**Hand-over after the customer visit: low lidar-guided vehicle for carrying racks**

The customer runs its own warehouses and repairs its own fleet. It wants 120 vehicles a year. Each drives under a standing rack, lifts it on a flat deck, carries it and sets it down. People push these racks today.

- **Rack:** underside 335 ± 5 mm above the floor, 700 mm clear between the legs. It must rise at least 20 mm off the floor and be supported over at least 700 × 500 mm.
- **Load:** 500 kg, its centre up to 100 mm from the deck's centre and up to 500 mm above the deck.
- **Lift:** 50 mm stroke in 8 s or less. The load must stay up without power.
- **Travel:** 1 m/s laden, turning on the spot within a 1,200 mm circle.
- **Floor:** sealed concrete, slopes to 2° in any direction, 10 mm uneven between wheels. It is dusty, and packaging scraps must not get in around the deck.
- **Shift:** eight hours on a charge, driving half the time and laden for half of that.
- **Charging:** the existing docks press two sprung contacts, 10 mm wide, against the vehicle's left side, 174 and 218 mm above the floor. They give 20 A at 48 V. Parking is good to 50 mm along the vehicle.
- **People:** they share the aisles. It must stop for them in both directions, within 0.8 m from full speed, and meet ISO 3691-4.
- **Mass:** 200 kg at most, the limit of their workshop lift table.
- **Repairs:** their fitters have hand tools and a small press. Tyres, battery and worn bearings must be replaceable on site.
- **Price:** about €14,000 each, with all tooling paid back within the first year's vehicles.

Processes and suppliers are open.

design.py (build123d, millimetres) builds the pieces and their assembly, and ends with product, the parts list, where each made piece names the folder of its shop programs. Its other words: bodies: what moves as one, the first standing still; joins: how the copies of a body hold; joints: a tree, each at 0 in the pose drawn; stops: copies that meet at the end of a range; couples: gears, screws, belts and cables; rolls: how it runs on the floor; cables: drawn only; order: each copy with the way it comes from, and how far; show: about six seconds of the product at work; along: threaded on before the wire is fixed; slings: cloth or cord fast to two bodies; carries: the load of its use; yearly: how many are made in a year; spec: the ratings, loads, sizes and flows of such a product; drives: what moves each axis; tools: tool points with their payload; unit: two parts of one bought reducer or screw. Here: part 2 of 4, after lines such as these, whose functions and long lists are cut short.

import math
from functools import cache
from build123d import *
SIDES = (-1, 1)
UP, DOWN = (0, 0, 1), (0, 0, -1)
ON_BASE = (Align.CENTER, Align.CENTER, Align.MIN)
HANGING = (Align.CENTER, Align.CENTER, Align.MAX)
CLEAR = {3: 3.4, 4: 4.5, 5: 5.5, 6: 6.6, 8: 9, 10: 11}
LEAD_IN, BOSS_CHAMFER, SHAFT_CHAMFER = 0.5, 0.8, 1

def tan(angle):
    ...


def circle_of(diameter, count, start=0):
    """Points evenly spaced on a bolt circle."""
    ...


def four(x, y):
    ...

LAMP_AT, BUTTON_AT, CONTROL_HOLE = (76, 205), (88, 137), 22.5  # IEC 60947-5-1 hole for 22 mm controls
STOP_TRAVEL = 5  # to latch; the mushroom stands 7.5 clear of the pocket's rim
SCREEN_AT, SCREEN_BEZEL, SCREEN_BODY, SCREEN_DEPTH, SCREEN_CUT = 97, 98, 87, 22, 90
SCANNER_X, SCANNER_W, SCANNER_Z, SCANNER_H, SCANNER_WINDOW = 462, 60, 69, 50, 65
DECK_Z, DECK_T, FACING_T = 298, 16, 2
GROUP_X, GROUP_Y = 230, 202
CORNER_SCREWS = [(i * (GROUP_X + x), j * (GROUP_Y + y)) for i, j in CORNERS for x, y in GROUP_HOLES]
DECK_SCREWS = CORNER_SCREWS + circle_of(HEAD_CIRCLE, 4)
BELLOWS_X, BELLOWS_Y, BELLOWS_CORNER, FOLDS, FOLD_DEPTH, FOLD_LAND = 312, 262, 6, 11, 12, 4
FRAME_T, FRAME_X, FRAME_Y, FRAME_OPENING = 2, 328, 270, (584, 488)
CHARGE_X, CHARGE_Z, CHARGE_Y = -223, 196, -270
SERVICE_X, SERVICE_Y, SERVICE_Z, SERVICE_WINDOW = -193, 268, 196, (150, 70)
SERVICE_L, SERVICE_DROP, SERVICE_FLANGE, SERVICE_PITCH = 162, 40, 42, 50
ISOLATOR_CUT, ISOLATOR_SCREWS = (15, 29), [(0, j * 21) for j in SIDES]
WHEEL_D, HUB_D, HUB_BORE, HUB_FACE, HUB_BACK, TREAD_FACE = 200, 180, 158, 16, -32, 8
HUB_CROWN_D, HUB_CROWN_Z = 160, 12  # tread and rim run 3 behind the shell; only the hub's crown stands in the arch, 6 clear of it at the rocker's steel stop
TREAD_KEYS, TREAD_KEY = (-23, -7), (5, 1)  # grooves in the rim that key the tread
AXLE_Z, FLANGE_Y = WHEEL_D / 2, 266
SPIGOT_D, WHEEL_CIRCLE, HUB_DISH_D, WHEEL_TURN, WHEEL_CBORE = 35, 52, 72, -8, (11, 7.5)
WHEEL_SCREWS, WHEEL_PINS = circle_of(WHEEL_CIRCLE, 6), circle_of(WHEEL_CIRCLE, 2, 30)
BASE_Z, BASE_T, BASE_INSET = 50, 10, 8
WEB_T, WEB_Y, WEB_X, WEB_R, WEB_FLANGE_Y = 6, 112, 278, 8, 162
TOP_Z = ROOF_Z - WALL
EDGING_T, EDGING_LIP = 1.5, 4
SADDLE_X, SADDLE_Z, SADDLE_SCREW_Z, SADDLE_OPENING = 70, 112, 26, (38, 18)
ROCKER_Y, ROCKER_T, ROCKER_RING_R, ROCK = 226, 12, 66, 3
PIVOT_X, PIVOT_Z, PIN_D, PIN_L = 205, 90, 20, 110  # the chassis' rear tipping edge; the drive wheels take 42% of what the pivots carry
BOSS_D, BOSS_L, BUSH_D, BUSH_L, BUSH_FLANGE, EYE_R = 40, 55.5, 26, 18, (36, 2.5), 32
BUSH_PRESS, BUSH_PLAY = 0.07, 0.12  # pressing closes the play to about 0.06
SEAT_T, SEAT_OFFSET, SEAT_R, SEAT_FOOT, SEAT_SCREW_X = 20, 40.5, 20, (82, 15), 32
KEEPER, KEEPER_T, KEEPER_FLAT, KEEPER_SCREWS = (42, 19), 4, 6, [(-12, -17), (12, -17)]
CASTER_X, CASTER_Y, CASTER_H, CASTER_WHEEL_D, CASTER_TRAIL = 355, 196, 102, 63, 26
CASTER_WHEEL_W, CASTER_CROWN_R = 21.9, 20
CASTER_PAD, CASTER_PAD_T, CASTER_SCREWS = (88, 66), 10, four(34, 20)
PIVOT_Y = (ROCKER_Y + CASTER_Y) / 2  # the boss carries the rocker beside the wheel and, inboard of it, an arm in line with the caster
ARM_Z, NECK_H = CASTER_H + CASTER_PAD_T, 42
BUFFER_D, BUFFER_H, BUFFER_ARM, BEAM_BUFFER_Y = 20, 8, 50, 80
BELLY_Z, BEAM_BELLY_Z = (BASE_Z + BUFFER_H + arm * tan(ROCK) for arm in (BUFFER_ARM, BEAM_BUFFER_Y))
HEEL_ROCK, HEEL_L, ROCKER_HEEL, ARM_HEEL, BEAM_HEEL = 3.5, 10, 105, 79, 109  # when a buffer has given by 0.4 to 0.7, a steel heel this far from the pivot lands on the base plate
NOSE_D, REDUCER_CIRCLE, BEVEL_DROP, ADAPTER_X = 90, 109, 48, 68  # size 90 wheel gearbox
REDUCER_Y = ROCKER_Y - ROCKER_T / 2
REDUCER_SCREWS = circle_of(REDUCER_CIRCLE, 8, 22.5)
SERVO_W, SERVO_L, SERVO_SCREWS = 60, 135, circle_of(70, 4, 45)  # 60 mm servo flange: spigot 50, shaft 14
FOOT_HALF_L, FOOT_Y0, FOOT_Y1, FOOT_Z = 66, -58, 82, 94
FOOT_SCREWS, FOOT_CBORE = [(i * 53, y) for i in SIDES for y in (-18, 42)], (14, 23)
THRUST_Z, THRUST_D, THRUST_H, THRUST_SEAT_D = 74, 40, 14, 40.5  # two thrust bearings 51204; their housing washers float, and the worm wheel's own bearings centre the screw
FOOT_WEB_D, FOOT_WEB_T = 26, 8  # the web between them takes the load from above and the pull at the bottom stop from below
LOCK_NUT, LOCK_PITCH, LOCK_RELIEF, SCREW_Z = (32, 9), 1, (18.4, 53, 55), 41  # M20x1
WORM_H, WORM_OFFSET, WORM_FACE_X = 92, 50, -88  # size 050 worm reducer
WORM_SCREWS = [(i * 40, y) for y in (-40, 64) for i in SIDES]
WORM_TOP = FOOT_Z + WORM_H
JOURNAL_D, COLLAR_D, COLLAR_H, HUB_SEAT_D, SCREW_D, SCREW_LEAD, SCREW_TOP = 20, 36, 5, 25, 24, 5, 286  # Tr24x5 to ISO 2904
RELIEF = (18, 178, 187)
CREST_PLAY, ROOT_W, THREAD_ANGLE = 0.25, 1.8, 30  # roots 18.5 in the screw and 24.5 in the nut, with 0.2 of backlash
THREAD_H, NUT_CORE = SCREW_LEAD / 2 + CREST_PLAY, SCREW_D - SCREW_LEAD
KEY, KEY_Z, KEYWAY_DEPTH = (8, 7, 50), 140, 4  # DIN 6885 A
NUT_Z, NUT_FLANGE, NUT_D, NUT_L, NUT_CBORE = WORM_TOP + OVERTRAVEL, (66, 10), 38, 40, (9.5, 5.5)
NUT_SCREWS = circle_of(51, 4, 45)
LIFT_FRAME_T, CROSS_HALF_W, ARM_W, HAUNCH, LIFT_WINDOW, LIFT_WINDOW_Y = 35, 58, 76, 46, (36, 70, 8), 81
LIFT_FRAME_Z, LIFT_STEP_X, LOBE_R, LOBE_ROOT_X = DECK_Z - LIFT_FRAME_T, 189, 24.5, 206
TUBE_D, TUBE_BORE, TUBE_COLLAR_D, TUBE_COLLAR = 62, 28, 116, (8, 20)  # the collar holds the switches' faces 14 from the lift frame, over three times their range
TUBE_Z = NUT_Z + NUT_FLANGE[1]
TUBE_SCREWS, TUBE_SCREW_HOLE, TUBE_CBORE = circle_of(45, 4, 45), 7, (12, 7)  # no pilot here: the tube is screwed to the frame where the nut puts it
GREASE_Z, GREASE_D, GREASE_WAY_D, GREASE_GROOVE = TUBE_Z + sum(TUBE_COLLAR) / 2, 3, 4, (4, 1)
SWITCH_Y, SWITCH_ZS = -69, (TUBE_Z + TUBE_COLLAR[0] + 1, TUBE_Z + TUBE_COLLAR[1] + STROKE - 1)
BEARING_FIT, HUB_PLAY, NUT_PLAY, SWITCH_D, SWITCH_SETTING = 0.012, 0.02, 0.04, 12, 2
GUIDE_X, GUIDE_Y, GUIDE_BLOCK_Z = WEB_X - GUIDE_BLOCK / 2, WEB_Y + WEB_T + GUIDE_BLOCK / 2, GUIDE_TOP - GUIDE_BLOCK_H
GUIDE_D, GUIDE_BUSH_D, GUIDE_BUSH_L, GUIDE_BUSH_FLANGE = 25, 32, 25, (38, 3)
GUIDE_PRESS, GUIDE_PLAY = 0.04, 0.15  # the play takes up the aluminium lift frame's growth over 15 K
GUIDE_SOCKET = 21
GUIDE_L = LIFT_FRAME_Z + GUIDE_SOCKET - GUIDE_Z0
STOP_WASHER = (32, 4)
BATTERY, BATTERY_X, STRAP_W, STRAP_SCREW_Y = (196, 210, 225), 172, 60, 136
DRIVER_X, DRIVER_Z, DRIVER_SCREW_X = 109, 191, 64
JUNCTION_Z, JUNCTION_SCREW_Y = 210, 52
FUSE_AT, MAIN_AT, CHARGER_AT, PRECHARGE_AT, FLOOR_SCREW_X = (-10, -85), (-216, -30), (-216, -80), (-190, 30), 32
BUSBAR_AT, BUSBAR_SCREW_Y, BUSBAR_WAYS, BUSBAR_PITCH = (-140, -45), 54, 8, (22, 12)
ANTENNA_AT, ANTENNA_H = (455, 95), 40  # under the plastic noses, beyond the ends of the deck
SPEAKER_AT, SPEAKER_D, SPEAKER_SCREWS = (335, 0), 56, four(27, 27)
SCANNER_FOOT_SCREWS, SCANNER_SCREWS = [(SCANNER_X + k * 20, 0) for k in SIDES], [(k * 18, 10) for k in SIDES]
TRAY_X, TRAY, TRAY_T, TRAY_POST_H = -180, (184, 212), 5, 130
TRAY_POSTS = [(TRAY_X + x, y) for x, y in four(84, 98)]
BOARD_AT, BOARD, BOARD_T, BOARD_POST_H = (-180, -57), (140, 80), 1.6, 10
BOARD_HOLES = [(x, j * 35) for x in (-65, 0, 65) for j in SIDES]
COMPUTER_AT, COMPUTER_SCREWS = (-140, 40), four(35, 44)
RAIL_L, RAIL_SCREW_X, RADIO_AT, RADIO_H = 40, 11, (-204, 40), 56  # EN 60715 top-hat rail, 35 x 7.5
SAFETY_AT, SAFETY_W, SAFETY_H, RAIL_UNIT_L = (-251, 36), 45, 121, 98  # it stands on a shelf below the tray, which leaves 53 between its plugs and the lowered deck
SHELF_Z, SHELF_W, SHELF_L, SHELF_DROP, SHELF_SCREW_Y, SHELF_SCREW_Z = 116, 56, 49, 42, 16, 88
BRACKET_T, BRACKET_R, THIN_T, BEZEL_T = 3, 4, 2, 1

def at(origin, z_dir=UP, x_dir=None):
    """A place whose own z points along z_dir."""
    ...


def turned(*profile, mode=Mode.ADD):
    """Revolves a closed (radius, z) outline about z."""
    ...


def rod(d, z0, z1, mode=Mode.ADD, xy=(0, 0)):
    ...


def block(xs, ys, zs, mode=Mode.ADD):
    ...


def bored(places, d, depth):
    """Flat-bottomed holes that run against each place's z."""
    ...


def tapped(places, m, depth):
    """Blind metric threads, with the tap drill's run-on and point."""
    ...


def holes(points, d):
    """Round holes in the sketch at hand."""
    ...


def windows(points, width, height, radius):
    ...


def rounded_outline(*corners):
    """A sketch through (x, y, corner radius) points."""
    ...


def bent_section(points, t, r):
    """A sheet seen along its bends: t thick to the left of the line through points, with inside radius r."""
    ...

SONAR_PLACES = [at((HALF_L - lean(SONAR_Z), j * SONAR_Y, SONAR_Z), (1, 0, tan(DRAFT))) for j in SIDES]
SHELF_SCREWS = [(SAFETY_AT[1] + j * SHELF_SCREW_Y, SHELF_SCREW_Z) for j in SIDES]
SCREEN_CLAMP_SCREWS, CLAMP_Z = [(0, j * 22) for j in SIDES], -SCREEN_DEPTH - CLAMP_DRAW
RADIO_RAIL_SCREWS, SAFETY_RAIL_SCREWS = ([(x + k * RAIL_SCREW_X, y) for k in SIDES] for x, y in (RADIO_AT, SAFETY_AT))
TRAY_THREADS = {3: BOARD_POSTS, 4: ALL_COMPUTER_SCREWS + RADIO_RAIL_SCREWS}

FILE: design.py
def make_tray():
    with BuildPart() as tray:
        with BuildSketch():
            with Locations((TRAY_X, 0)):
                RectangleRounded(*TRAY, 5)
            windows([(SAFETY_AT[0] - SAFETY_W / 2, SAFETY_AT[1])], 2 * SAFETY_W + 6, RAIL_UNIT_L + 6, 3)
            holes(TRAY_POSTS, CLEAR[5])
            for m, points in TRAY_THREADS.items():
                holes(points, m)
        extrude(amount=TRAY_T)
    return tray.part


def make_controller_shelf():
    """Screwed to the front bulkhead; it carries the safety controller's rail."""
    section = bent_section([(SHELF_L - WEB_X, SHELF_Z), (-WEB_X, SHELF_Z), (-WEB_X, SHELF_Z - SHELF_DROP)], BRACKET_T, BRACKET_R)
    with BuildPart() as shelf:
        extrude(Plane.XZ.offset(-SAFETY_AT[1]) * section, amount=SHELF_W / 2, both=True)
        bored([at((BRACKET_T - WEB_X, y, z), (1, 0, 0)) for y, z in SHELF_SCREWS], CLEAR[5], BRACKET_T)
        bored([(*p, SHELF_Z) for p in SAFETY_RAIL_SCREWS], 4, BRACKET_T)
    return shelf.part


def make_io_board():
    with BuildPart() as board:
        with BuildSketch():
            Rectangle(*BOARD)
            holes(BOARD_HOLES, 3.2)
        extrude(amount=BOARD_T)
    return board.part


# ================================================================ Suspension
BOSS_HOLE = BOSS_D + 0.35


def heel(reach, pivot=PIVOT_X, belly=BELLY_Z):
    """Corners of the steel stop under an arm, toward +x; its far edge lies reach from the pivot."""
    x0, x1 = sorted((pivot + reach, pivot + reach - math.copysign(HEEL_L, reach)))
    z0, z1 = (BASE_Z + abs(x - pivot) * tan(HEEL_ROCK) for x in (x0, x1))
    return [(x0 - 4, belly, 3), (x0, z0, 0), (x1, z1, 0), (x1 + 4, belly, 3)]


def make_rocker():
    with BuildPart() as rocker:
        with BuildSketch() as side:
            add(rounded_outline((0, BELLY_Z, 0), *heel(-ROCKER_HEEL), (PIVOT_X + EYE_R, BELLY_Z, EYE_R - 4), (PIVOT_X + EYE_R, PIVOT_Z + EYE_R, EYE_R - 4), (0, AXLE_Z + 50, 0)))
            with Locations((0, AXLE_Z)):
                Circle(ROCKER_RING_R)
            fillet([v for v in side.vertices() if 20 < v.X < ROCKER_RING_R - 1], 12)
            holes([(0, AXLE_Z)], NOSE_D)
            holes([(x, AXLE_Z + z) for x, z in REDUCER_SCREWS], CLEAR[5])
            holes([(PIVOT_X, PIVOT_Z)], BOSS_HOLE)
        extrude(amount=ROCKER_T)
        chamfer([e for e in rocker.edges().filter_by(GeomType.CIRCLE) if abs(e.radius - NOSE_D / 2) < 0.01], LEAD_IN)
    return rocker.part


def make_caster_arm():
    """The rocker's rear half. It stands over the swivel's axis, so that only the caster's trail twists it."""
    near, toe = CASTER_X - CASTER_PAD[1] / 2, CASTER_X + CASTER_PAD[1] / 2 - 8
    with BuildPart() as arm:
        with BuildSketch():
            add(rounded_outline((PIVOT_X - EYE_R, BELLY_Z, EYE_R - 4), *heel(ARM_HEEL)[:3], (near - 12, ARM_Z, 12), (toe, ARM_Z, 0), (toe, ARM_Z + 16, 4),
                                (near, ARM_Z + NECK_H + 2, 60), (PIVOT_X - EYE_R, PIVOT_Z + EYE_R - 4, EYE_R - 4)))
            holes([(PIVOT_X, PIVOT_Z)], BOSS_HOLE)
        extrude(amount=ROCKER_T)
    return arm.part


def make_caster_beam():
    """Its heels catch the chassis when a high load leans it past the buffers."""
    near, toe = CASTER_Y - CASTER_PAD[0] / 2, CASTER_Y + CASTER_PAD[0] / 2 - 8
    half = [*heel(BEAM_HEEL, 0, BEAM_BELLY_Z)[:3], (near - 22, ARM_Z, 20), (toe, ARM_Z, 0), (toe, ARM_Z + 14, 4), (near - 20, ARM_Z + NECK_H + 2, 60), (50, ARM_Z + 14, 60)]
    with BuildPart() as beam:
        with BuildSketch():
            add(rounded_outline(*half, *[(-y, z, r) for y, z, r in half[::-1]]))
            holes([(0, PIVOT_Z)], BOSS_HOLE)
        extrude(amount=ROCKER_T)
    return beam.part


def make_caster_pad():
    with BuildPart() as plate:
        with BuildSketch():
            RectangleRounded(*CASTER_PAD, 8)
            holes(CASTER_SCREWS, 8)
        extrude(amount=CASTER_PAD_T)
    return plate.part


def sleeve(outside, bore, z0, z1, c=LEAD_IN):
    """The (radius, z) outline of a tube with its four edges chamfered."""
    a, b = bore / 2, outside / 2
    return [(a + c, z0), (b - c, z0), (b, z0 + c), (b, z1 - c), (b - c, z1), (a + c, z1), (a, z1 - c), (a, z0 + c)]


def make_pivot_boss():
    with BuildPart() as boss:
        turned(*sleeve(BOSS_D, BUSH_D, -BOSS_L / 2, BOSS_L / 2, BOSS_CHAMFER))
    return boss.part


def make_pivot_bush():
    a, b, c = (PIN_D + BUSH_PLAY) / 2, (BUSH_D + BUSH_PRESS) / 2, LEAD_IN
    flange_r, flange_t = BUSH_FLANGE[0] / 2, BUSH_FLANGE[1]
    with BuildPart() as bush:
        turned((a + c, -BUSH_L), (b - c, -BUSH_L), (b, c - BUSH_L), (b, 0), (flange_r, 0), (flange_r, flange_t), (a + c, flange_t), (a, flange_t - c), (a, c - BUSH_L))
    return bush.part


def seat_outline():
    x, floor = SEAT_FOOT[0] / 2, BASE_Z - PIVOT_Z
    step = floor + SEAT_FOOT[1]
    with BuildSketch() as outline:
        add(rounded_outline((-x, floor, 1), (x, floor, 1), (x, step, 1), (SEAT_R, step, 4.5), (SEAT_R, 0, 0), (-SEAT_R, 0, 0), (-SEAT_R, step, 4.5), (-x, step, 1)))
        Circle(SEAT_R)
    return outline.sketch


SEAT_BORE = PIN_D + 0.02
SEAT_FOOT_HOLES = [at((k * SEAT_SCREW_X, BASE_Z - PIVOT_Z + SEAT_FOOT[1], 0), (0, 1, 0)) for k in SIDES]


def make_pivot_seat():
    with BuildPart() as seat:
        extrude(seat_outline(), amount=SEAT_T / 2, both=True)
        Hole(SEAT_BORE / 2)
        chamfer([e for e in seat.edges().filter_by(GeomType.CIRCLE) if abs(e.radius - SEAT_BORE / 2) < 0.01], LEAD_IN)
        bored([(*p, SEAT_T / 2) for p in KEEPER_SCREWS], 5, SEAT_T)
        bored(SEAT_FOOT_HOLES, CLEAR[8], SEAT_FOOT[1])
    return seat.part


SEAT_FACE = SEAT_OFFSET + SEAT_T / 2
KEEPER_SLOT = (SEAT_FACE - 0.2, SEAT_FACE + KEEPER_T + 0.2)


def make_pivot_pin():
    with BuildPart() as pin:
        rod(PIN_D, -SEAT_FACE, PIN_L - SEAT_FACE)
        chamfer(pin.edges().filter_by(GeomType.CIRCLE), SHAFT_CHAMFER)
        block((-PIN_D, PIN_D), (-PIN_D, -KEEPER_FLAT), KEEPER_SLOT, Mode.SUBTRACT)
    return pin.part


def make_keeper():
    with BuildPart() as keeper:
        with BuildSketch():
            with Locations((0, -KEEPER_FLAT - 0.15 - KEEPER[1] / 2)):
                RectangleRounded(*KEEPER, 2)
            holes(KEEPER_SCREWS, CLEAR[5])
        extrude(amount=KEEPER_T)
    return keeper.part


# ================================================================ Drive wheels
HUB_DISH, WHEEL_PIN_HOLE = 1, 5.3  # the spigot centres the wheel and the six screws drive it, with 200 N m; the pins only clock it
KEY_GROOVES = [(z - TREAD_KEY[0] / 2, z + TREAD_KEY[0] / 2) for z in TREAD_KEYS]
HUB_RIM = [(HUB_D / 2 - depth, z) for z0, z1 in KEY_GROOVES for depth, z in ((0, z0), (TREAD_KEY[1], z0), (TREAD_KEY[1], z1), (0, z1))]
HUB_CROWN = [(HUB_D / 2, TREAD_FACE), (HUB_CROWN_D / 2 + 5, TREAD_FACE), (HUB_CROWN_D / 2 + 3, HUB_CROWN_Z - 1.5), (HUB_CROWN_D / 2, HUB_CROWN_Z), (HUB_DISH_D / 2 + 8, HUB_FACE)]


def make_wheel_hub():
    a, b, r, c = SPIGOT_D / 2, HUB_BORE / 2, HUB_D / 2, LEAD_IN
    floor = HUB_FACE - HUB_DISH
    with BuildPart() as hub:
        turned((a + c, 0), (b, 0), (b, HUB_BACK + 1), (b + 1, HUB_BACK), (r, HUB_BACK), *HUB_RIM, *HUB_CROWN, (HUB_DISH_D / 2 + 2, HUB_FACE), (HUB_DISH_D / 2, floor), (a, floor), (a, c))
        bored([(*p, floor) for p in WHEEL_SCREWS], *WHEEL_CBORE)
        bored([(*p, floor) for p in WHEEL_SCREWS], CLEAR[6], floor)
        bored([(*p, floor) for p in WHEEL_PINS], WHEEL_PIN_HOLE, floor)
    return hub.part


def make_tread():
    with BuildPart() as tread:
        with BuildSketch(Plane.XZ):
            add(rounded_outline((HUB_D / 2, HUB_BACK, 0), (WHEEL_D / 2, HUB_BACK, 3), (WHEEL_D / 2, TREAD_FACE, 3), (HUB_D / 2, TREAD_FACE, 0), *[(*p, 0) for p in HUB_RIM[::-1]]))
        revolve(axis=Axis.Z)
    return tread.part


# ================================================================ Lift
def foot_outline():
    with BuildSketch() as outline:
        with Locations((0, (FOOT_Y0 + FOOT_Y1) / 2)):
            RectangleRounded(2 * FOOT_HALF_L, FOOT_Y1 - FOOT_Y0, 10)
    return outline.sketch


WORM_THREAD, FOOT_WEB_Z = 22, THRUST_Z - FOOT_WEB_T


def make_jack_foot():
    a, c, web = THRUST_SEAT_D / 2, LEAD_IN, FOOT_WEB_D / 2
    with BuildPart() as foot:
        extrude(Plane.XY.offset(BASE_Z) * foot_outline(), amount=FOOT_Z - BASE_Z, dir=UP)
        turned((0, BASE_Z), (a + c, BASE_Z), (a, BASE_Z + c), (a, FOOT_WEB_Z), (web, FOOT_WEB_Z), (web, THRUST_Z), (a, THRUST_Z), (a, FOOT_Z - c), (a + c, FOOT_Z), (0, FOOT_Z), mode=Mode.SUBTRACT)
        with Locations(*[(*p, FOOT_Z) for p in FOOT_SCREWS]):
            CounterBoreHole(CLEAR[8] / 2, FOOT_CBORE[0] / 2, FOOT_CBORE[1])
        tapped([(*p, FOOT_Z) for p in WORM_SCREWS], 8, WORM_THREAD)
    return foot.part


COLLAR_Z = THRUST_Z + THRUST_H
SCREW_CHAMFER = 3


def cut_thread(crest_r, way, z0, z1, groove_z):
    """Cuts the right-handed trapezoidal groove between z0 and z1, inward (-1) or outward (1); on +x it passes groove_z."""
    root, mouth, flare = crest_r + way * THREAD_H, crest_r - way * LEAD_IN, (THREAD_H + LEAD_IN) * tan(THREAD_ANGLE / 2)
    with BuildPart(mode=Mode.PRIVATE) as one_turn:
        with BuildLine() as path:
            Helix(SCREW_LEAD, SCREW_LEAD, root)
        with BuildSketch(Plane.XZ) as section:
            add(rounded_outline(*[(root, -ROOT_W / 2, 0), (root, ROOT_W / 2, 0), (mouth, ROOT_W / 2 + flare, 0), (mouth, -ROOT_W / 2 - flare, 0)][::way]))
        sweep(section.sketch, path.line, is_frenet=True)
    for k in range(math.floor((z0 - groove_z) / SCREW_LEAD), math.ceil((z1 - groove_z) / SCREW_LEAD)):
        add(Pos(0, 0, groove_z + k * SCREW_LEAD) * one_turn.part, mode=Mode.SUBTRACT, clean=False)


SCREW_GROOVE_Z = RELIEF[2] - ROOT_W - LEAD_IN
NUT_GROOVE_Z = SCREW_GROOVE_Z + SCREW_LEAD / 2 - NUT_Z


def make_lift_screw():
    j, k, s, t = (JOURNAL_D + BEARING_FIT) / 2, COLLAR_D / 2, (HUB_SEAT_D - HUB_PLAY) / 2, SCREW_D / 2
    relief_r, relief_z0, relief_z1 = RELIEF[0] / 2, RELIEF[1], RELIEF[2]
    m, neck_r, neck_z0, neck_z1 = JOURNAL_D / 2, LOCK_RELIEF[0] / 2, LOCK_RELIEF[1], LOCK_RELIEF[2]
    with BuildPart() as screw:
        turned((0, SCREW_Z), (m - 1, SCREW_Z), (m, SCREW_Z + 1), (m, neck_z0), (neck_r, neck_z0), (neck_r, neck_z1), (j, neck_z1), (j, COLLAR_Z), (k, COLLAR_Z), (k, COLLAR_Z + COLLAR_H),
               (s, COLLAR_Z + COLLAR_H), (s, relief_z0 - LEAD_IN),
               (s - LEAD_IN, relief_z0), (relief_r, relief_z0), (relief_r, relief_z1), (t, relief_z1), (t, SCREW_TOP - SCREW_CHAMFER), (t - SCREW_CHAMFER, SCREW_TOP), (0, SCREW_TOP))
        with BuildSketch(Plane.YZ.offset(HUB_SEAT_D / 2 - KEYWAY_DEPTH)):
            with Locations((0, KEY_Z)):
                SlotOverall(KEY[2], KEY[0], rotation=90)
        extrude(amount=KEY[1], mode=Mode.SUBTRACT)
        cut_thread(t, -1, SCREW_GROOVE_Z, SCREW_TOP + ROOT_W, SCREW_GROOVE_Z)
    return screw.part


GREASE_GROOVE_ZS = [GREASE_Z - NUT_Z + k * GREASE_GROOVE[0] / 2 for k in SIDES]
NUT_GREASE_HOLE = at((0, NUT_D / 2, GREASE_Z - NUT_Z), (0, 1, 0))


def make_lift_nut():
    """A groove round its spigot and a cross hole lead the grease to the middle of the thread."""
    a, b, f, c = NUT_CORE / 2, (NUT_D - NUT_PLAY) / 2, NUT_FLANGE[0] / 2, LEAD_IN
    (z0, z1), g = GREASE_GROOVE_ZS, NUT_D / 2 - GREASE_GROOVE[1]
    with BuildPart() as nut:
        turned((a, 0), (f, 0), (f, NUT_FLANGE[1]), (b, NUT_FLANGE[1]), (b, z0), (g, z0), (g, z1), (b, z1), (b, NUT_L - c), (b - c, NUT_L), (a, NUT_L))
        with Locations(*[at((*p, 0), DOWN) for p in NUT_SCREWS]):
            CounterBoreHole(CLEAR[5] / 2, NUT_CBORE[0] / 2, NUT_CBORE[1], NUT_FLANGE[1])
        cut_thread(a, 1, -ROOT_W, NUT_L + ROOT_W, NUT_GROOVE_Z)
        bored([NUT_GREASE_HOLE], GREASE_D, NUT_D / 2)
    return nut.part


TUBE_L, TUBE_SOCKET, NUT_THREAD, TUBE_THREAD, NIPPLE_THREAD = LIFT_FRAME_Z - TUBE_Z, NUT_L - NUT_FLANGE[1] + 1, 13, 14, 8
NIPPLE_SEAT = at((0, TUBE_COLLAR_D / 2, GREASE_Z - TUBE_Z), (0, 1, 0), UP)


def make_lift_tube():
    """Its collar is before the lower switch only with the deck down, and before the upper one only with the deck up."""
    a, b, f, w, c = NUT_D / 2, TUBE_BORE / 2, TUBE_COLLAR_D / 2, TUBE_D / 2, BOSS_CHAMFER
    z0, z1 = TUBE_COLLAR
    with BuildPart() as tube:
        turned((a + c, 0), (w, 0), (w, z0), (f, z0), (f, z1), (w, z1), (w, TUBE_L - c), (w - c, TUBE_L), (b, TUBE_L), (b, TUBE_SOCKET), (a, TUBE_SOCKET), (a, c))
        tapped([(*p, TUBE_L) for p in TUBE_SCREWS], 6, TUBE_THREAD)
        tapped([at((*p, 0), DOWN) for p in NUT_SCREWS], 5, NUT_THREAD)
        tapped([NIPPLE_SEAT], 6, NIPPLE_THREAD)
        bored([NIPPLE_SEAT], GREASE_WAY_D, f)
    return tube.part

def make_switch_bracket():
    """Each switch is set up or down in its slot, and in or out by its two nuts."""
    section = bent_section([(SWITCH_Y - BRACKET_T, SWITCH_ZS[1] + 16), (SWITCH_Y - BRACKET_T, WORM_TOP), (-28, WORM_TOP)], BRACKET_T, BRACKET_T)
    with BuildPart() as bracket:
        extrude(Plane.YZ * section, amount=50, both=True)
        rod(NUT_FLANGE[0] + 6, WORM_TOP, WORM_TOP + BRACKET_T, Mode.SUBTRACT)
        bored([(*p, WORM_TOP + BRACKET_T) for p in WORM_SCREWS[:2]], CLEAR[8], BRACKET_T)
        with BuildSketch(Plane.XZ.offset(-SWITCH_Y)):
            for i in SIDES:
                add(rounded_outline(*[(i * x, z, 0) for x, z in ((51, WORM_TOP + 19), (51, DECK_Z), (15, DECK_Z), (15, TOP_Z))][::i]))
            with Locations(*[(0, z) for z in SWITCH_ZS]):
                SlotCenterToCenter(2 * SWITCH_SETTING, SWITCH_D + 0.5, rotation=90)
        extrude(amount=BRACKET_T, mode=Mode.SUBTRACT)
    return bracket.part


GUIDE_THREAD = 21


def make_guide_shaft():
    with BuildPart() as shaft:
        rod(GUIDE_D, 0, GUIDE_L)
        chamfer(shaft.edges().filter_by(GeomType.CIRCLE), SHAFT_CHAMFER)
        tapped([at((0, 0, GUIDE_L)), at((0, 0, 0), DOWN)], 10, GUIDE_THREAD)
    return shaft.part


GUIDE_SOCKET_D, GUIDE_SINK_D, DECK_THREAD = GUIDE_D + 0.02, 22.4, 21
LIFT_STEP_Z = LIFT_FRAME_T - FRAME_T
DECK_THREADS = [(*p, LIFT_STEP_Z if p in CORNER_SCREWS else LIFT_FRAME_T) for p in DECK_SCREWS]


def lift_frame_outline():
    """An H, open over the battery and the electronics, with a lobe for a shaft at the end of each arm."""
    inner, outer, end, tip = GROUP_Y - ARM_W / 2, GROUP_Y + ARM_W / 2, GUIDE_X + LOBE_R, GUIDE_Y - LOBE_R
    quarter = [(CROSS_HALF_W, inner - HAUNCH, 30), (CROSS_HALF_W + HAUNCH, inner, 30), (LOBE_ROOT_X, inner, 30), (GUIDE_X - LOBE_R + 6, tip, 20), (end, tip, 20), (end, outer, 12)]
    half = quarter + [(-x, y, r) for x, y, r in quarter[::-1]]
    return rounded_outline(*half, *[(-x, -y, r) for x, y, r in half])


def make_lift_frame():
    """Stiffens the deck, and keeps the four shafts and the lift tube in line while the deck is off. Its windows clear the upper switch and lead to the grease nipple."""
    a, c = GUIDE_SOCKET_D / 2, LEAD_IN
    with BuildPart() as frame:
        with BuildSketch():
            add(lift_frame_outline())
            holes([(0, 0)], TUBE_BORE)
            windows([(0, j * LIFT_WINDOW_Y) for j in SIDES], *LIFT_WINDOW)
        extrude(amount=LIFT_FRAME_T)
        for i in SIDES:
            block((i * LIFT_STEP_X, i * BELLOWS_X), (-BELLOWS_Y, BELLOWS_Y), (LIFT_STEP_Z, LIFT_FRAME_T), Mode.SUBTRACT)
        with Locations(*four(GUIDE_X, GUIDE_Y)):
            rod(GUIDE_SOCKET_D, 0, GUIDE_SOCKET, Mode.SUBTRACT)
            Cone(a + c, a, c, align=ON_BASE, mode=Mode.SUBTRACT)
        with Locations(*[(*p, LIFT_STEP_Z) for p in four(GUIDE_X, GUIDE_Y)]):
            CounterSinkHole(CLEAR[10] / 2, GUIDE_SINK_D / 2, counter_sink_angle=90)
        with Locations(*[(*p, LIFT_FRAME_T) for p in TUBE_SCREWS]):
            CounterBoreHole(TUBE_SCREW_HOLE / 2, TUBE_CBORE[0] / 2, TUBE_CBORE[1])
        tapped(DECK_THREADS, 8, DECK_THREAD)
    return frame.part


def make_stop_washer():
    with BuildPart() as washer:
        rod(STOP_WASHER[0], -STOP_WASHER[1], 0)
        Hole(CLEAR[10] / 2)
    return washer.part


# ================================================================ Bought parts
# Gear teeth and bearing balls are left out, and buttons, selectors and the isolator are drawn without their travel
CAP_HEAD = {4: (7, 3), 5: (8.5, 4), 6: (10, 5), 8: (13, 6), 10: (16, 8)}  # ISO 4762: head, key
BUTTON_HEAD = {4: (7.6, 2.2, 2.5), 5: (9.5, 2.75, 3), 8: (14, 4.4, 5)}  # ISO 7380: head, height, key
HEX_HEAD = {8: (13, 5.3)}  # ISO 4017: across flats, height
SUNK_KEY = {3: 2, 5: 3, 10: 6}  # ISO 10642


def hexagon(across_flats, z0, z1, mode=Mode.ADD):
    with BuildSketch(Plane.XY.offset(z0)) as section:
        RegularPolygon(across_flats / 2, 6, major_radius=False)
    extrude(section.sketch, amount=z1 - z0, mode=mode)


@cache
def screw(standard, m, length):
    r = m / 2
    shank = [(0, -length), (r - 0.5, -length), (r, 0.5 - length)]
    with BuildPart() as part:
        if standard == "ISO4762":
            head, key = CAP_HEAD[m]
            turned(*shank, (r, 0), (head / 2, 0), (head / 2, 0.9 * m), (head / 2 - 0.1 * m, m), (0, m))
            hexagon(key, 0.45 * m, m, Mode.SUBTRACT)
        elif standard == "ISO7380":
            head, high, key = BUTTON_HEAD[m]
            turned(*shank, (r, 0), (head / 2, 0), (head / 2, 0.15 * high), (0.45 * head, 0.4 * high), (0.2 * head, high), (0, high))
            hexagon(key, 0.4 * high, high, Mode.SUBTRACT)
        elif standard == "ISO10642":
            turned(*shank, (r, -0.62 * m), (1.12 * m, 0), (0, 0))
            hexagon(SUNK_KEY[m], -0.44 * m, 0, Mode.SUBTRACT)
        elif standard == "ISO4017":
            turned(*shank, (r, 0), (0, 0))
            hexagon(HEX_HEAD[m][0], 0, HEX_HEAD[m][1])
        else:  # ISO 7045 M3
            turned(*shank, (r, 0), (2.8, 0), (2.8, 1.1), (1.6, 2.4), (0, 2.4))
            block((-1.4, 1.4), (-0.3, 0.3), (1, 2.4), Mode.SUBTRACT)
            block((-0.3, 0.3), (-1.4, 1.4), (1, 2.4), Mode.SUBTRACT)
    return part.part


def nut(m, across_flats, high):
    with BuildPart() as part:
        hexagon(across_flats, 0, high)
        Hole(m / 2)
    return part.part


def ring(outside, bore, z0, z1):
    with BuildPart() as part:
        rod(outside, z0, z1)
        rod(bore, z0, z1, Mode.SUBTRACT)
    return part.part


def spacer(m, across_flats, high, stud, depth):
    with BuildPart() as part:
        hexagon(across_flats, 0, high)
        rod(m, -stud, 0)
        rod(m, high - depth, high, Mode.SUBTRACT)
    return part.part


def sockets(places, d, high):
    """Round sockets with their keyed plugs in them."""
    with Locations(*places):
        Cylinder(d / 2, high, align=ON_BASE)


def make_dowel():
    with BuildPart() as part:
        rod(5, 0, 20)
        chamfer(part.edges().filter_by(GeomType.CIRCLE), 0.5)
    return part.part


def make_buffer():
    with BuildPart() as part:
        rod(BUFFER_D, 0, BUFFER_H)
        rod(6, -9, 0)
    return part.part


def edging(width, height, radius):
    """Rubber channel round a cable window; z = 0 is the middle of the wall."""
    with BuildPart() as channel:
        for grow, half, mode in ((EDGING_LIP, WEB_T / 2 + EDGING_T, Mode.ADD), (2 * EDGING_LIP, WEB_T / 2, Mode.SUBTRACT), (0, WEB_T / 2, Mode.ADD), (-EDGING_T, WEB_T, Mode.SUBTRACT)):
            with BuildSketch():
                RectangleRounded(width + 2 * grow, height + 2 * grow, radius + grow)
            extrude(amount=half, both=True, mode=mode)
    return channel.part


def make_saddle():
    half, high = SADDLE_OPENING[0] / 2, SADDLE_OPENING[1]
    with BuildPart() as saddle:
        block((-6, 6), (-SADDLE_SCREW_Z - 5, SADDLE_SCREW_Z + 5), (0, 4))
        block((-6, 6), (-half - 2, half + 2), (0, high + 2))
        block((-6, 6), (-half, half), (0, high), Mode.SUBTRACT)
        bored([(0, k * SADDLE_SCREW_Z, 4) for k in SIDES], CLEAR[4], 4)
    return saddle.part


LUG_T, LUG_END = 0.8, (24, 0, 3.5)


def make_lug():
    with BuildPart() as lug:
        rod(10, 0, LUG_T)
        block((0, 12), (-3, 3), (0, LUG_T))
        with Locations(at(LUG_END, (-1, 0, 0))):
            Cylinder(LUG_END[2] - 0.1, 15, align=ON_BASE)
        rod(5.3, 0, LUG_T, Mode.SUBTRACT)
    return lug.part


SERVO_PLUGS = {"power": (40, 12, -85), "encoder": (40, -12, -112)}


def make_servo_case():
    """Stator, bearings, spring brake and encoder; z = 0 is the flange face."""
    half = SERVO_W / 2
    with BuildPart() as case:
        with BuildSketch():
            RectangleRounded(SERVO_W, SERVO_W, 3)
            holes(SERVO_SCREWS, CLEAR[5])
        extrude(amount=-8)
        with BuildSketch(Plane.XY.offset(-8)):
            Rectangle(SERVO_W, SERVO_W)
            windows(four(half, half), 23, 23, 6)
        extrude(amount=8 - SERVO_L)
        for z in (-72, -108):  # joints of the brake housing and the encoder cap
            with BuildSketch(Plane.XY.offset(z)):
                Rectangle(SERVO_W + 2, SERVO_W + 2)
                Rectangle(SERVO_W - 2, SERVO_W - 2, mode=Mode.SUBTRACT)
            extrude(amount=1, mode=Mode.SUBTRACT)
        rod(49.98, 0, 3)
        for x, y, z in SERVO_PLUGS.values():
            block((half - 1, x + 6), (y - 6, y + 6), (z - 20, z))
        turned((0, 3), (7.55, 3), (7.55, -16), (15.5, -16), (15.5, -68), (7.55, -68), (7.55, -82), (21, -82), (21, -87), (7.55, -87), (7.55, -117), (16, -117), (16, -121), (0, -121), mode=Mode.SUBTRACT)
    return case.part


def make_servo_rotor():
    """Shaft with its key, magnet rotor, brake disc and encoder disc."""
    with BuildPart() as rotor:
        turned((0, 30), (6.5, 30), (7, 29.5), (7, 3), (7.5, 3), (7.5, -16.1), (15, -16.1), (15, -67.9), (7.5, -67.9), (7.5, -82.5), (20, -82.5), (20, -86.5), (7.5, -86.5),
               (7.5, -118), (15, -118), (15, -120), (0, -120))
        block((5, 9), (-2.5, 2.5), (7, 27))
    return rotor.part


def adapter(plane, length):
    """Motor flange of a reducer, behind the face at plane."""
    with BuildSketch(plane) as face:
        RectangleRounded(SERVO_W, SERVO_W, 3)
    extrude(face.sketch, amount=-length)
    bored([plane.location], 50, 3.5)
    bored([plane.location * Location(p) for p in SERVO_SCREWS], 5, 12)


def make_input_shaft(length):
    """Keyed input of a reducer; z = 0 is the motor's flange face."""
    with BuildPart() as shaft:
        rod(24, 4, 33)
        rod(30, 24, 32)
        rod(16, 33, length)
        rod(14, 4, 31, Mode.SUBTRACT)
        block((5, 9.2), (-2.5, 2.5), (4, 31), Mode.SUBTRACT)
    return shaft.part


DRIVE_INPUT = Plane((ADAPTER_X, 0, -BEVEL_DROP), (0, 1, 0), (1, 0, 0))
FLANGE_Z = FLANGE_Y - REDUCER_Y


def make_reducer_case():
    """z = 0 is the face that bears on the rocker; the motor lies toward +x."""
    with BuildPart() as case:
        turned((0, -16), (NOSE_D / 2, -16), (NOSE_D / 2, -8), (59, -8), (59, 0), ((NOSE_D - 0.02) / 2, 0), ((NOSE_D - 0.02) / 2, FLANGE_Z - 7), (NOSE_D / 2 - 1, FLANGE_Z - 6), (0, FLANGE_Z - 6))
        with BuildSketch(Plane.XY.offset(-16)):
            RectangleRounded(70, 70, 8)
        extrude(amount=-64)
        adapter(DRIVE_INPUT, ADAPTER_X - 34)
        bored(REDUCER_SCREWS, 5, 8)
        turned((0, -58), (10.05, -58), (10.05, -4), (36.05, -4), (36.05, 30), (31.55, 30), (31.55, FLANGE_Z), (0, FLANGE_Z), mode=Mode.SUBTRACT)
        bored([DRIVE_INPUT.location], 24.1, 33.1)
        bored([DRIVE_INPUT.offset(-23.9).location], 30.2, 8.2)
        bored([DRIVE_INPUT.location], 16.1, ADAPTER_X - 5)
    return case.part


def make_reducer_output():
    """Planet carrier with the output flange; z = 0 is the face that bears on the wheel."""
    r = (SPIGOT_D - 0.02) / 2
    with BuildPart() as carrier:
        turned((0, -57.9 - FLANGE_Z), (10, -57.9 - FLANGE_Z), (10, -3.9 - FLANGE_Z), (36, -3.9 - FLANGE_Z), (36, 29.9 - FLANGE_Z), (31.5, 29.9 - FLANGE_Z), (31.5, 0), (r, 0),
               (r, HUB_FACE - 1.5), (r - 1, HUB_FACE - 0.5), (0, HUB_FACE - 0.5))
        bored(WHEEL_SCREWS, 6, 12)
        bored(WHEEL_PINS, 5, 6)
    return carrier.part


WORM_Z = FOOT_Z + WORM_H / 2
WORM_INPUT = Plane((WORM_FACE_X, WORM_OFFSET, WORM_Z), (0, 1, 0), (-1, 0, 0))


def make_worm_case():
    with BuildPart() as case:
        with BuildSketch(Plane.XY.offset(FOOT_Z)):
            with Locations((0, 12)):
                RectangleRounded(100, 124, 10)
        extrude(amount=WORM_H)
        rod(116, FOOT_Z + 14, WORM_TOP - 14)
        block((-60, 60), (WORM_OFFSET - 30, WORM_OFFSET + 30), (WORM_Z - 30, WORM_Z + 30))
        adapter(WORM_INPUT, -WORM_FACE_X - 59)
        bored([(*p, WORM_TOP) for p in WORM_SCREWS], 8.5, WORM_H)
        rod(40.1, FOOT_Z, WORM_TOP, Mode.SUBTRACT)
        rod(84.5, WORM_Z - 10.1, WORM_Z + 10.1, Mode.SUBTRACT)
        bored([WORM_INPUT.location], 24.1, 33.1)
        bored([WORM_INPUT.offset(-23.9).location], 30.2, 8.2)
        bored([WORM_INPUT.location], 16.1, 135.1)
    return case.part


def make_worm_wheel():
    with BuildPart() as wheel:
        rod(40, FOOT_Z + 0.5, WORM_TOP - 0.5)
        rod(82, WORM_Z - 10, WORM_Z + 10)
        rod(HUB_SEAT_D, FOOT_Z, WORM_TOP, Mode.SUBTRACT)
        block((0, HUB_SEAT_D / 2 + 3.3), (-KEY[0] / 2, KEY[0] / 2), (FOOT_Z, WORM_TOP), Mode.SUBTRACT)
    return wheel.part


def make_key():
    with BuildPart() as key:
        with BuildSketch(Plane.YZ):
            SlotOverall(KEY[2], KEY[0], rotation=90)
        extrude(amount=KEY[1])
    return key.part


def make_lock_nut():
    with BuildPart() as part:
        with BuildSketch():
            Circle(LOCK_NUT[0] / 2)
            holes([(0, 0)], JOURNAL_D)
            with PolarLocations(LOCK_NUT[0] / 2, 4):
                Rectangle(4, 4, mode=Mode.SUBTRACT)
        extrude(amount=-LOCK_NUT[1])
    return part.part


NIPPLE_STUD = 5.5


def make_grease_nipple():
    """Its head points along x."""
    with BuildPart() as nipple:
        rod(6, -NIPPLE_STUD, 0)
        block((-4.5, 4.5), (-4.5, 4.5), (0, 11))
        with Locations(at((0, 0, 6.5), (1, 0, 0))):
            rod(4.8, 0, 9)
            rod(6.5, 9, 12)
    return nipple.part


def make_guide_bushing():
    """z = 0 is the face of its flange that bears on the block."""
    a, b, c = (GUIDE_D + GUIDE_PLAY) / 2, (GUIDE_BUSH_D + GUIDE_PRESS) / 2, LEAD_IN
    flange_r, flange_t = GUIDE_BUSH_FLANGE[0] / 2, GUIDE_BUSH_FLANGE[1]
    end = flange_t - GUIDE_BUSH_L
    with BuildPart() as bushing:
        turned((a + c, end), (b - c, end), (b, end + c), (b, 0), (flange_r, 0), (flange_r, flange_t), (a + c, flange_t), (a, flange_t - c), (a, end + c))
    return bushing.part


CASTER_PLATE_Z, RACE_Z, AXLE_H = CASTER_H - 8, CASTER_H - 16, CASTER_WHEEL_D / 2


def make_caster_top():
    with BuildPart() as top:
        with BuildSketch(Plane.XY.offset(CASTER_PLATE_Z)):
            RectangleRounded(CASTER_PAD[0], 62, 8)
            holes(CASTER_SCREWS, CLEAR[8])
        extrude(amount=CASTER_H - CASTER_PLATE_Z)
        turned((0, RACE_Z - 8), (14, RACE_Z - 8), (14, RACE_Z - 5), (10, RACE_Z - 5), (10, RACE_Z), (29, RACE_Z), (29, CASTER_PLATE_Z), (0, CASTER_PLATE_Z))
    return top.part


def make_caster_fork():
    with BuildPart() as fork:
        rod(58, RACE_Z - 11, RACE_Z)
        with BuildSketch(Plane.XZ):
            add(rounded_outline((-22, RACE_Z - 10, 0), (CASTER_TRAIL - 6, AXLE_H - 12, 8), (CASTER_TRAIL + 14, AXLE_H - 12, 8), (26, RACE_Z - 10, 0)))
        extrude(amount=5, both=True)
        with Locations(at((CASTER_TRAIL, 0, AXLE_H), (0, 1, 0))):
            Cylinder(5, 56)
            with Locations((0, 0, -27.6), (0, 0, 27.6)):
                Cylinder(8, 1)
        turned((0, RACE_Z - 8.1), (14.05, RACE_Z - 8.1), (14.05, RACE_Z - 4.95), (10.05, RACE_Z - 4.95), (10.05, RACE_Z), (0, RACE_Z), mode=Mode.SUBTRACT)
    return fork.part


def make_caster_wheel():
    """The tread is hard and crowned, so that the laden caster swivels on a small patch."""
    with BuildPart() as wheel:
        with BuildSketch(Plane.XZ) as profile:
            with Locations((CASTER_WHEEL_D / 2 - CASTER_CROWN_R, 0)):
                Circle(CASTER_CROWN_R)
            Rectangle(CASTER_WHEEL_D, CASTER_WHEEL_W, align=(Align.MIN, Align.CENTER), mode=Mode.INTERSECT)
            fillet(profile.vertices().group_by(Axis.X)[1], 3)
        revolve(axis=Axis.Z)
        Hole(5.03)
    return wheel.part


BATTERY_POLES = {"plus": (-BATTERY[0] / 2 - 12, FUSE_AT[1], 115), "minus": (-BATTERY[0] / 2 - 12, FUSE_AT[1], 145), "data": (-BATTERY[0] / 2 - 12, 60, 160)}


def make_battery():
    with BuildPart() as pack:
        Box(*BATTERY, align=ON_BASE)
        fillet(pack.edges().filter_by(Axis.Z), 8)
        sockets([at(p, (1, 0, 0)) for p in BATTERY_POLES.values()], 16, 13)
        with BuildSketch(Plane.XY.offset(BATTERY[2])):  # two handles, folded down
            with Locations(*[(i * 64, 0) for i in SIDES]):
                RectangleRounded(52, 124, 14)
                RectangleRounded(34, 106, 6, mode=Mode.SUBTRACT)
        extrude(amount=8)
    return pack.part


DRIVER_PLUGS = {"plus": (-46, -13, 40), "minus": (-34, -13, 40), "motor": (-15, 13, 40), "encoder": (15, -13, 40), "bus in": (40, 13, 40), "bus out": (40, -13, 40), "safety": (15, 13, 40)}
CONVERTER_PLUGS = {"plus": (-46, -13, 40), "minus": (-34, -13, 40), "remote": (-40, 13, 40), "board": (40, -13, 40), "safety": (40, 13, 40)}


def wall_unit(plugs):
    with BuildPart() as unit:
        with BuildSketch():
            RectangleRounded(2 * DRIVER_SCREW_X + 12, 70, 3)
            holes([(k * DRIVER_SCREW_X, 0) for k in SIDES], CLEAR[4])
        extrude(amount=3)
        block((-57, 57), (-35, 35), (3, 32))
        for x, y, z in plugs.values():
            block((x - 9, x + 9), (y - 6, y + 6), (32, z))
    return unit.part


def make_servo_driver():
    return wall_unit(DRIVER_PLUGS)


def make_converter():
    return wall_unit(CONVERTER_PLUGS)


def floor_foot(half_length, width):
    with BuildSketch() as foot:
        RectangleRounded(2 * half_length + 14, width, 5)
        holes([(k * half_length, 0) for k in SIDES], CLEAR[5])
    extrude(foot.sketch, amount=4)


CONTACTOR_POLES = {"in": (10, 0, 65), "out": (-10, 0, 65), "coil": (0, 15, 65), "mirror": (0, -15, 65)}
FUSE_POLES = {"in": (15, 0, 40), "out": (-15, -9, 40), "charge": (-15, 9, 40)}
PRECHARGE_POLES = {"in": (-15, 0, 24), "out": (15, 0, 24)}
STEP_UP_POLES = {"strips": (-17, -16, 26), "socket": (0, -16, 26), "out": (17, -16, 26), "minus": (-19, 20, 26)}
CHOPPER_POLES = {"plus": (14, -14, 28), "minus": (14, -2, 28), "out": (-14, 2, 28), "back": (0, 14, 28), "link": (14, 10, 28)}
DUMP_POLES = {"in": (-15, 0, 32), "out": (15, 0, 32)}
BUSBAR_POLES = {name: [(k * BUSBAR_PITCH[0], (n - (BUSBAR_WAYS - 1) / 2) * BUSBAR_PITCH[1], 38) for n in range(BUSBAR_WAYS)] for k, name in enumerate(("battery", "drives", "zero"), -1)}


def make_contactor():
    with BuildPart() as unit:
        floor_foot(FLOOR_SCREW_X, 44)
        rod(42, 4, 55)
        sockets([(x, y, 55) for x, y, _ in CONTACTOR_POLES.values()], 9, 10)
    return unit.part


def floor_unit(width, poles, fins=0):
    """A housing on a foot for two screws, with its terminals on top."""
    top = min(z for _, _, z in poles) - 6
    with BuildPart() as unit:
        floor_foot(FLOOR_SCREW_X, width)
        block((-25, 25), (1 - width / 2, width / 2 - 1), (4, top))
        for j in SIDES:
            for k in range(fins):
                block((-25, 25), (j * (width / 2 - 5), j * width / 2), (7 + 5 * k, 9.5 + 5 * k), Mode.SUBTRACT)
        sockets([(x, y, top) for x, y, _ in poles], 9, 6)
    return unit.part


def make_fuse():
    return floor_unit(38, FUSE_POLES.values())


def make_precharge_resistor():
    return floor_unit(24, PRECHARGE_POLES.values(), fins=2)


def make_charger():
    return floor_unit(58, STEP_UP_POLES.values())


def make_brake_chopper():
    return floor_unit(50, CHOPPER_POLES.values())


def make_braking_resistor():
    return floor_unit(40, DUMP_POLES.values(), fins=4)


ISOLATOR_BODY, ISOLATOR_POLES = (19, 52, 47), {"in": (0, -32, -36), "out": (0, -32, -16)}


def make_isolator():
    """z = 0 is the face that bears on the back of the panel."""
    with BuildPart() as unit:
        Box(*ISOLATOR_BODY, align=HANGING)
        with BuildSketch(Plane.YZ):
            add(rounded_outline((-14, 0, 0), (14, 0, 0), (14, 5, 1), (0, 5, 0), (-14, 10, 1)))
        extrude(amount=7, both=True)
        sockets([at(p, (0, 1, 0)) for p in ISOLATOR_POLES.values()], 11, 7)
        bored(ISOLATOR_SCREWS, 4, 8)
    return unit.part


SERVICE_DEPTH = 24
SOCKET_POLES = {name: (*p, -SERVICE_DEPTH) for name, p in zip(("pilot", "plus", "minus"), circle_of(12, 3, 90))}


def make_charging_socket():
    with BuildPart() as unit:
        turned((0, -SERVICE_DEPTH), (11, -SERVICE_DEPTH), (11, 0), (15, 0), (15, 2), (13, 2), (13, 7), (0, 7))
    return unit.part


def make_brake_release():
    with BuildPart() as unit:
        turned((0, -SERVICE_DEPTH), (11, -SERVICE_DEPTH), (11, 0), (14.5, 0), (14.5, 5), (13.5, 6), (11.5, 6), (11.5, 5), (0, 5))
    return unit.part


def make_busbar():
    """Three bars side by side, each with a terminal for every conductor."""
    length = BUSBAR_WAYS * BUSBAR_PITCH[1]
    with BuildPart() as unit:
        with BuildSketch():
            RectangleRounded(3 * BUSBAR_PITCH[0], 2 * BUSBAR_SCREW_Y + 12, 5)
            holes([(0, k * BUSBAR_SCREW_Y) for k in SIDES], CLEAR[5])
        extrude(amount=4)
        for ways in BUSBAR_POLES.values():
            x, _, z = ways[0]
            block((x - 9, x + 9), (-length / 2, length / 2), (4, z - 3))
            sockets([(x, y, z - 3) for _, y, _ in ways], 10, 3)
    return unit.part


COMPUTER_PLUGS = {name: (x, y, 52) for name, (x, y) in zip(("supply", "screen", "bus", "network", "sound", "battery"), [(x, y) for y in (-15, 15) for x in (-25, 0, 25)])}


def make_computer():
    with BuildPart() as unit:
        with BuildSketch():
            RectangleRounded(84, 100, 3)
            holes(COMPUTER_SCREWS, CLEAR[4])
        extrude(amount=2)
        block((-42, 42), (-38, 38), (2, 45))
        with BuildSketch(Plane.XY.offset(8)):
            with GridLocations(8, 76, 9, 2):
                Rectangle(4, 10)
        extrude(amount=37, mode=Mode.SUBTRACT)
        sockets([(x, y, 45) for x, y, _ in COMPUTER_PLUGS.values()], 12, 7)
    return unit.part


def make_rail():
    with BuildPart() as rail:
        extrude(Plane.YZ * bent_section([(-17.5, 6.5), (-13.5, 6.5), (-13.5, 0), (13.5, 0), (13.5, 6.5), (17.5, 6.5)], 1, 0.8), amount=RAIL_L / 2, both=True)
        bored([(k * RAIL_SCREW_X, 0, 1) for k in SIDES], CLEAR[4], 1)
    return rail.part


SAFETY_PLUGS = {name: (x, y, SAFETY_H + 6) for x, row in (
    (-11, ("left drive", "coil", "mirror", "charge mirror", "front stop", "front scanner", "release", "pilot")),
    (11, ("reset", "board", "supply", "rear stop", "rear scanner", "lift drive", "right drive"))) for name, y in zip(row, range(-42, 43, 12))}
RADIO_PLUGS = {name: (0, y, RADIO_H + 6) for name, y in zip(("supply", "rear scanner", "rear antenna", "computer", "front antenna", "front scanner"), range(-40, 41, 16))}


def rail_unit(width, high, plugs):
    """A housing whose spring foot clips under the lips of the rail."""
    with BuildPart() as unit:
        block((-width / 2, width / 2), (-RAIL_UNIT_L / 2, RAIL_UNIT_L / 2), (7.5, high))
        for j in SIDES:
            block((-width / 2, width / 2), (j * 17.5, j * 20), (4.5, 7.5))
            block((-width / 2, width / 2), (j * 16.9, j * 17.5), (4.5, 6.5))
        sockets([(x, y, high) for x, y, _ in plugs.values()], 10, 6)
    return unit.part


def make_safety_controller():
    return rail_unit(SAFETY_W, SAFETY_H, SAFETY_PLUGS)


def make_radio():
    return rail_unit(30, RADIO_H, RADIO_PLUGS)


ANTENNA_PLUG = (-20, 0, 6)


def make_antenna():
    with BuildPart() as unit:
        turned((0, 0), (16, 0), (16, 10), (7, 13), (5, ANTENNA_H - 2), (3, ANTENNA_H), (0, ANTENNA_H))
        sockets([at(ANTENNA_PLUG, (1, 0, 0))], 6, 6)
    return unit.part


JUNCTION_PLUGS = {name: (x, y, 26) for name, (x, y) in zip(("left sonar", "left lamp", "trunk", "left control", "right control", "right sonar", "right lamp"),
                                                           ((-35, -10), (-35, 10), (0, -10), (-15, 10), (15, 10), (35, -10), (35, 10)))}


def make_junction():
    with BuildPart() as unit:
        with BuildSketch():
            RectangleRounded(2 * JUNCTION_SCREW_Y + 12, 40, 4)
            holes([(k * JUNCTION_SCREW_Y, 0) for k in SIDES], CLEAR[4])
        extrude(amount=4)
        block((-45, 45), (-20, 20), (4, 18))
        sockets([(x, y, 18) for x, y, _ in JUNCTION_PLUGS.values()], 12, 8)
    return unit.part


SPEAKER_PLUG = (0, 0, 30)


def make_speaker():
    with BuildPart() as unit:
        with BuildSketch():
            RectangleRounded(66, 66, 6)
            holes(SPEAKER_SCREWS, CLEAR[4])
        extrude(amount=2)
        turned((0, 2), (29, 2), (18, 16), (18, 26), (4, 26), (4, 30), (0, 30))
        turned((0, 0), (26, 0), (8, 10), (0, 8), mode=Mode.SUBTRACT)
    return unit.part


SCANNER_PLUGS = {"network": (-10, -38, 28), "safety": (-10, 38, 28)}
SCANNER_THREADS = [at((x, j * SCANNER_W / 2, z), (0, j, 0)) for j in SIDES for x, z in SCANNER_SCREWS]


def make_scanner():
    with BuildPart() as unit:
        with BuildSketch():
            RectangleRounded(SCANNER_W, SCANNER_W, 5)
        extrude(amount=SCANNER_H)
        turned((0, SCANNER_H), (26, SCANNER_H), (26, SCANNER_H + 4), (21, SCANNER_H + 4), (25, SCANNER_H + 30), (25, SCANNER_H + 35), (23, SCANNER_H + 37), (0, SCANNER_H + 37))
        sockets([at(p, (0, -p[1], 0)) for p in SCANNER_PLUGS.values()], 11, 9)
        bored(SCANNER_THREADS, 4, 9)
        bored([(*p, SCANNER_H) for p in four(24, 24)], 6, 2)
        with Locations(*four(24, 24)):  # the heads of its lid's screws
            rod(4.5, SCANNER_H - 2, SCANNER_H - 0.3)
    return unit.part


SONAR_L, CONTROL_L, STOP_L, SWITCH_L = 22, 36, 42, 30


def make_sonar():
    with BuildPart() as unit:
        turned((0, -SONAR_L), (9, -SONAR_L), (9, 0), (13, 0), (13, 4), (11.5, 6), (0, 6))
    return unit.part


def make_limit_switch():
    with BuildPart() as unit:
        rod(12, -SWITCH_L, 0)
    return unit.part


def make_lamp_base():
    with BuildPart() as unit:
        rod(22, -CONTROL_L, 0)
        rod(32, 0, 6)
    return unit.part


def make_lamp_dome():
    with BuildPart() as unit:
        rod(30, 6, 9)
        with Locations((0, 0, 9)):
            Sphere(15, arc_size1=0, align=ON_BASE)
    return unit.part


LEGEND_T, LABEL = 1, (10, 26)


def make_legend_holder():
    with BuildPart() as holder:
        with BuildSketch():
            Circle(16)
            Rectangle(32, 34, align=(Align.MAX, Align.CENTER))
            holes([(0, 0)], CONTROL_HOLE)
        extrude(amount=LEGEND_T)
        block((-32, -17), (-17, 17), (0, 3))
        block((-24.5 - LABEL[0] / 2, -24.5 + LABEL[0] / 2), (-LABEL[1] / 2, LABEL[1] / 2), (2, 3), Mode.SUBTRACT)
    return holder.part


def make_legend():
    with BuildPart() as label:
        with Locations((-24.5, 0, 2)):
            Box(*LABEL, 0.8, align=ON_BASE)
    return label.part


def make_control_body():
    with BuildPart() as unit:
        rod(22, -CONTROL_L, LEGEND_T)
        turned((0, LEGEND_T), (15, LEGEND_T), (15, 9), (14, 10), (0, 10))
    return unit.part


def make_button_cap():
    with BuildPart() as cap:
        turned((0, 10), (14.5, 10), (14.5, 18), (12.5, 18), (12.5, 16.5), (0, 17))
    return cap.part


def make_selector_knob():
    with BuildPart() as knob:
        rod(26, 10, 14)
        with BuildSketch(Plane.XZ):
            add(rounded_outline((-12.5, 14, 0), (12.5, 14, 0), (11, 28, 2), (-11, 28, 2)))
        extrude(amount=3.5, both=True)
    return knob.part


STOP_BARREL, STOP_RIBS = (27, 21), 36


def make_stop_body():
    with BuildPart() as unit:
        rod(22, -STOP_L, 0)
        rod(30, 0, 10)
        rod(STOP_BARREL[0], 10, STOP_BARREL[1])
    return unit.part


def make_stop_head():
    with BuildPart() as head:
        with BuildSketch(Plane.XZ):
            add(rounded_outline((0, 16, 0), (15, 16, 0), (15, 24, 0), (20, 24, 1), (20, 32, 3), (0, 34, 0)))
        revolve(axis=Axis.Z)
        rod(STOP_BARREL[0] + 0.1, 16, STOP_BARREL[1] + STOP_TRAVEL, Mode.SUBTRACT)
        bored([(*p, 34) for p in circle_of(40.6, STOP_RIBS)], 1.8, 10)
    return head.part


SCREEN_GLASS, SCREEN_PLUG = (62, 84), (-30, 0, -SCREEN_DEPTH - 6)


def make_screen_case():
    with BuildPart() as unit:
        with BuildSketch():
            RectangleRounded(SCREEN_BEZEL, SCREEN_BEZEL, 2)
        extrude(amount=8, taper=10)
        with BuildSketch(Plane.XY.offset(8)):
            with Locations((-2, 0)):
                Rectangle(*SCREEN_GLASS)
        extrude(amount=-2, mode=Mode.SUBTRACT)
        block((-36, 32), (-SCREEN_BEZEL, SCREEN_BEZEL), (7.3, 8), Mode.SUBTRACT)
        for j in SIDES:
            block((SCREEN_BEZEL / 2 - 2, SCREEN_BEZEL), (j * 17, j * 23), (0, 2), Mode.SUBTRACT)
        with BuildSketch():
            RectangleRounded(SCREEN_BODY + 1, SCREEN_BODY + 1, 3)
        extrude(amount=-SCREEN_DEPTH)
        sockets([SCREEN_PLUG], 12, 7)
        bored([at((*p, -SCREEN_DEPTH), DOWN) for p in SCREEN_CLAMP_SCREWS], 4, 8)
    return unit.part


def make_screen_glass():
    with BuildPart() as glass:
        with Locations((-2, 0, 6)):
            Box(*SCREEN_GLASS, 1, align=ON_BASE)
    return glass.part


# ================================================================ Places
HERE = Location()
ENDS = [Location((0, 0, 0), (0, 0, 180)), HERE]  # front, rear
FRONT, REAR = ENDS
REDUCERS = [at((0, j * REDUCER_Y, AXLE_Z), (0, j, 0), (-1, 0, 0)) for j in SIDES]
WHEELS = [at((0, j * FLANGE_Y, AXLE_Z), (0, j, 0)) * Rot(0, 0, WHEEL_TURN) for j in SIDES]
SERVOS = [at((-ADAPTER_X, j * (REDUCER_Y - BEVEL_DROP), AXLE_Z), (1, 0, 0), UP) for j in SIDES] + [at((WORM_FACE_X, WORM_OFFSET, WORM_Z), (1, 0, 0), (0, 1, 0))]
PIVOTS = [at((PIVOT_X, j * PIVOT_Y, PIVOT_Z), (0, -j, 0), (j, 0, 0)) for j in SIDES] + [at((-CASTER_X, 0, PIVOT_Z), (-1, 0, 0), (0, -1, 0))]
CASTER_SPOTS = [(i * CASTER_X, j * CASTER_Y) for i in (1, -1) for j in SIDES]  # rear left, rear right, front left, front right
CASTERS = [Location((x, y, 0), (0, 0, 90)) for x, y in CASTER_SPOTS]
GUIDES = [Pos(*p) for p in four(GUIDE_X, GUIDE_Y)]
CHARGE = at((CHARGE_X, CHARGE_Y, CHARGE_Z), (0, -1, 0))

SERVICE = at((SERVICE_X, SERVICE_Y, SERVICE_Z), (0, 1, 0), (-1, 0, 0))
ISOLATOR, SOCKET, RELEASE = SERVICE * Pos(-SERVICE_PITCH, 0, -BRACKET_T), SERVICE, SERVICE * Pos(SERVICE_PITCH, 0)
WALL_UNITS = [at((x, j * (WEB_Y + WEB_T), DRIVER_Z), (0, j, 0)) for x in (-DRIVER_X, DRIVER_X) for j in SIDES]
DRIVERS, CONVERTER = [WALL_UNITS[k] for k in (0, 1, 3)], WALL_UNITS[2]
JUNCTIONS = [end * at((WEB_X + WEB_T, 0, JUNCTION_Z), (1, 0, 0)) for end in ENDS]
SCANNERS = [end * Pos(SCANNER_X, 0, SCANNER_Z) for end in ENDS]
SONARS = [end * place for end in ENDS for place in SONAR_PLACES]
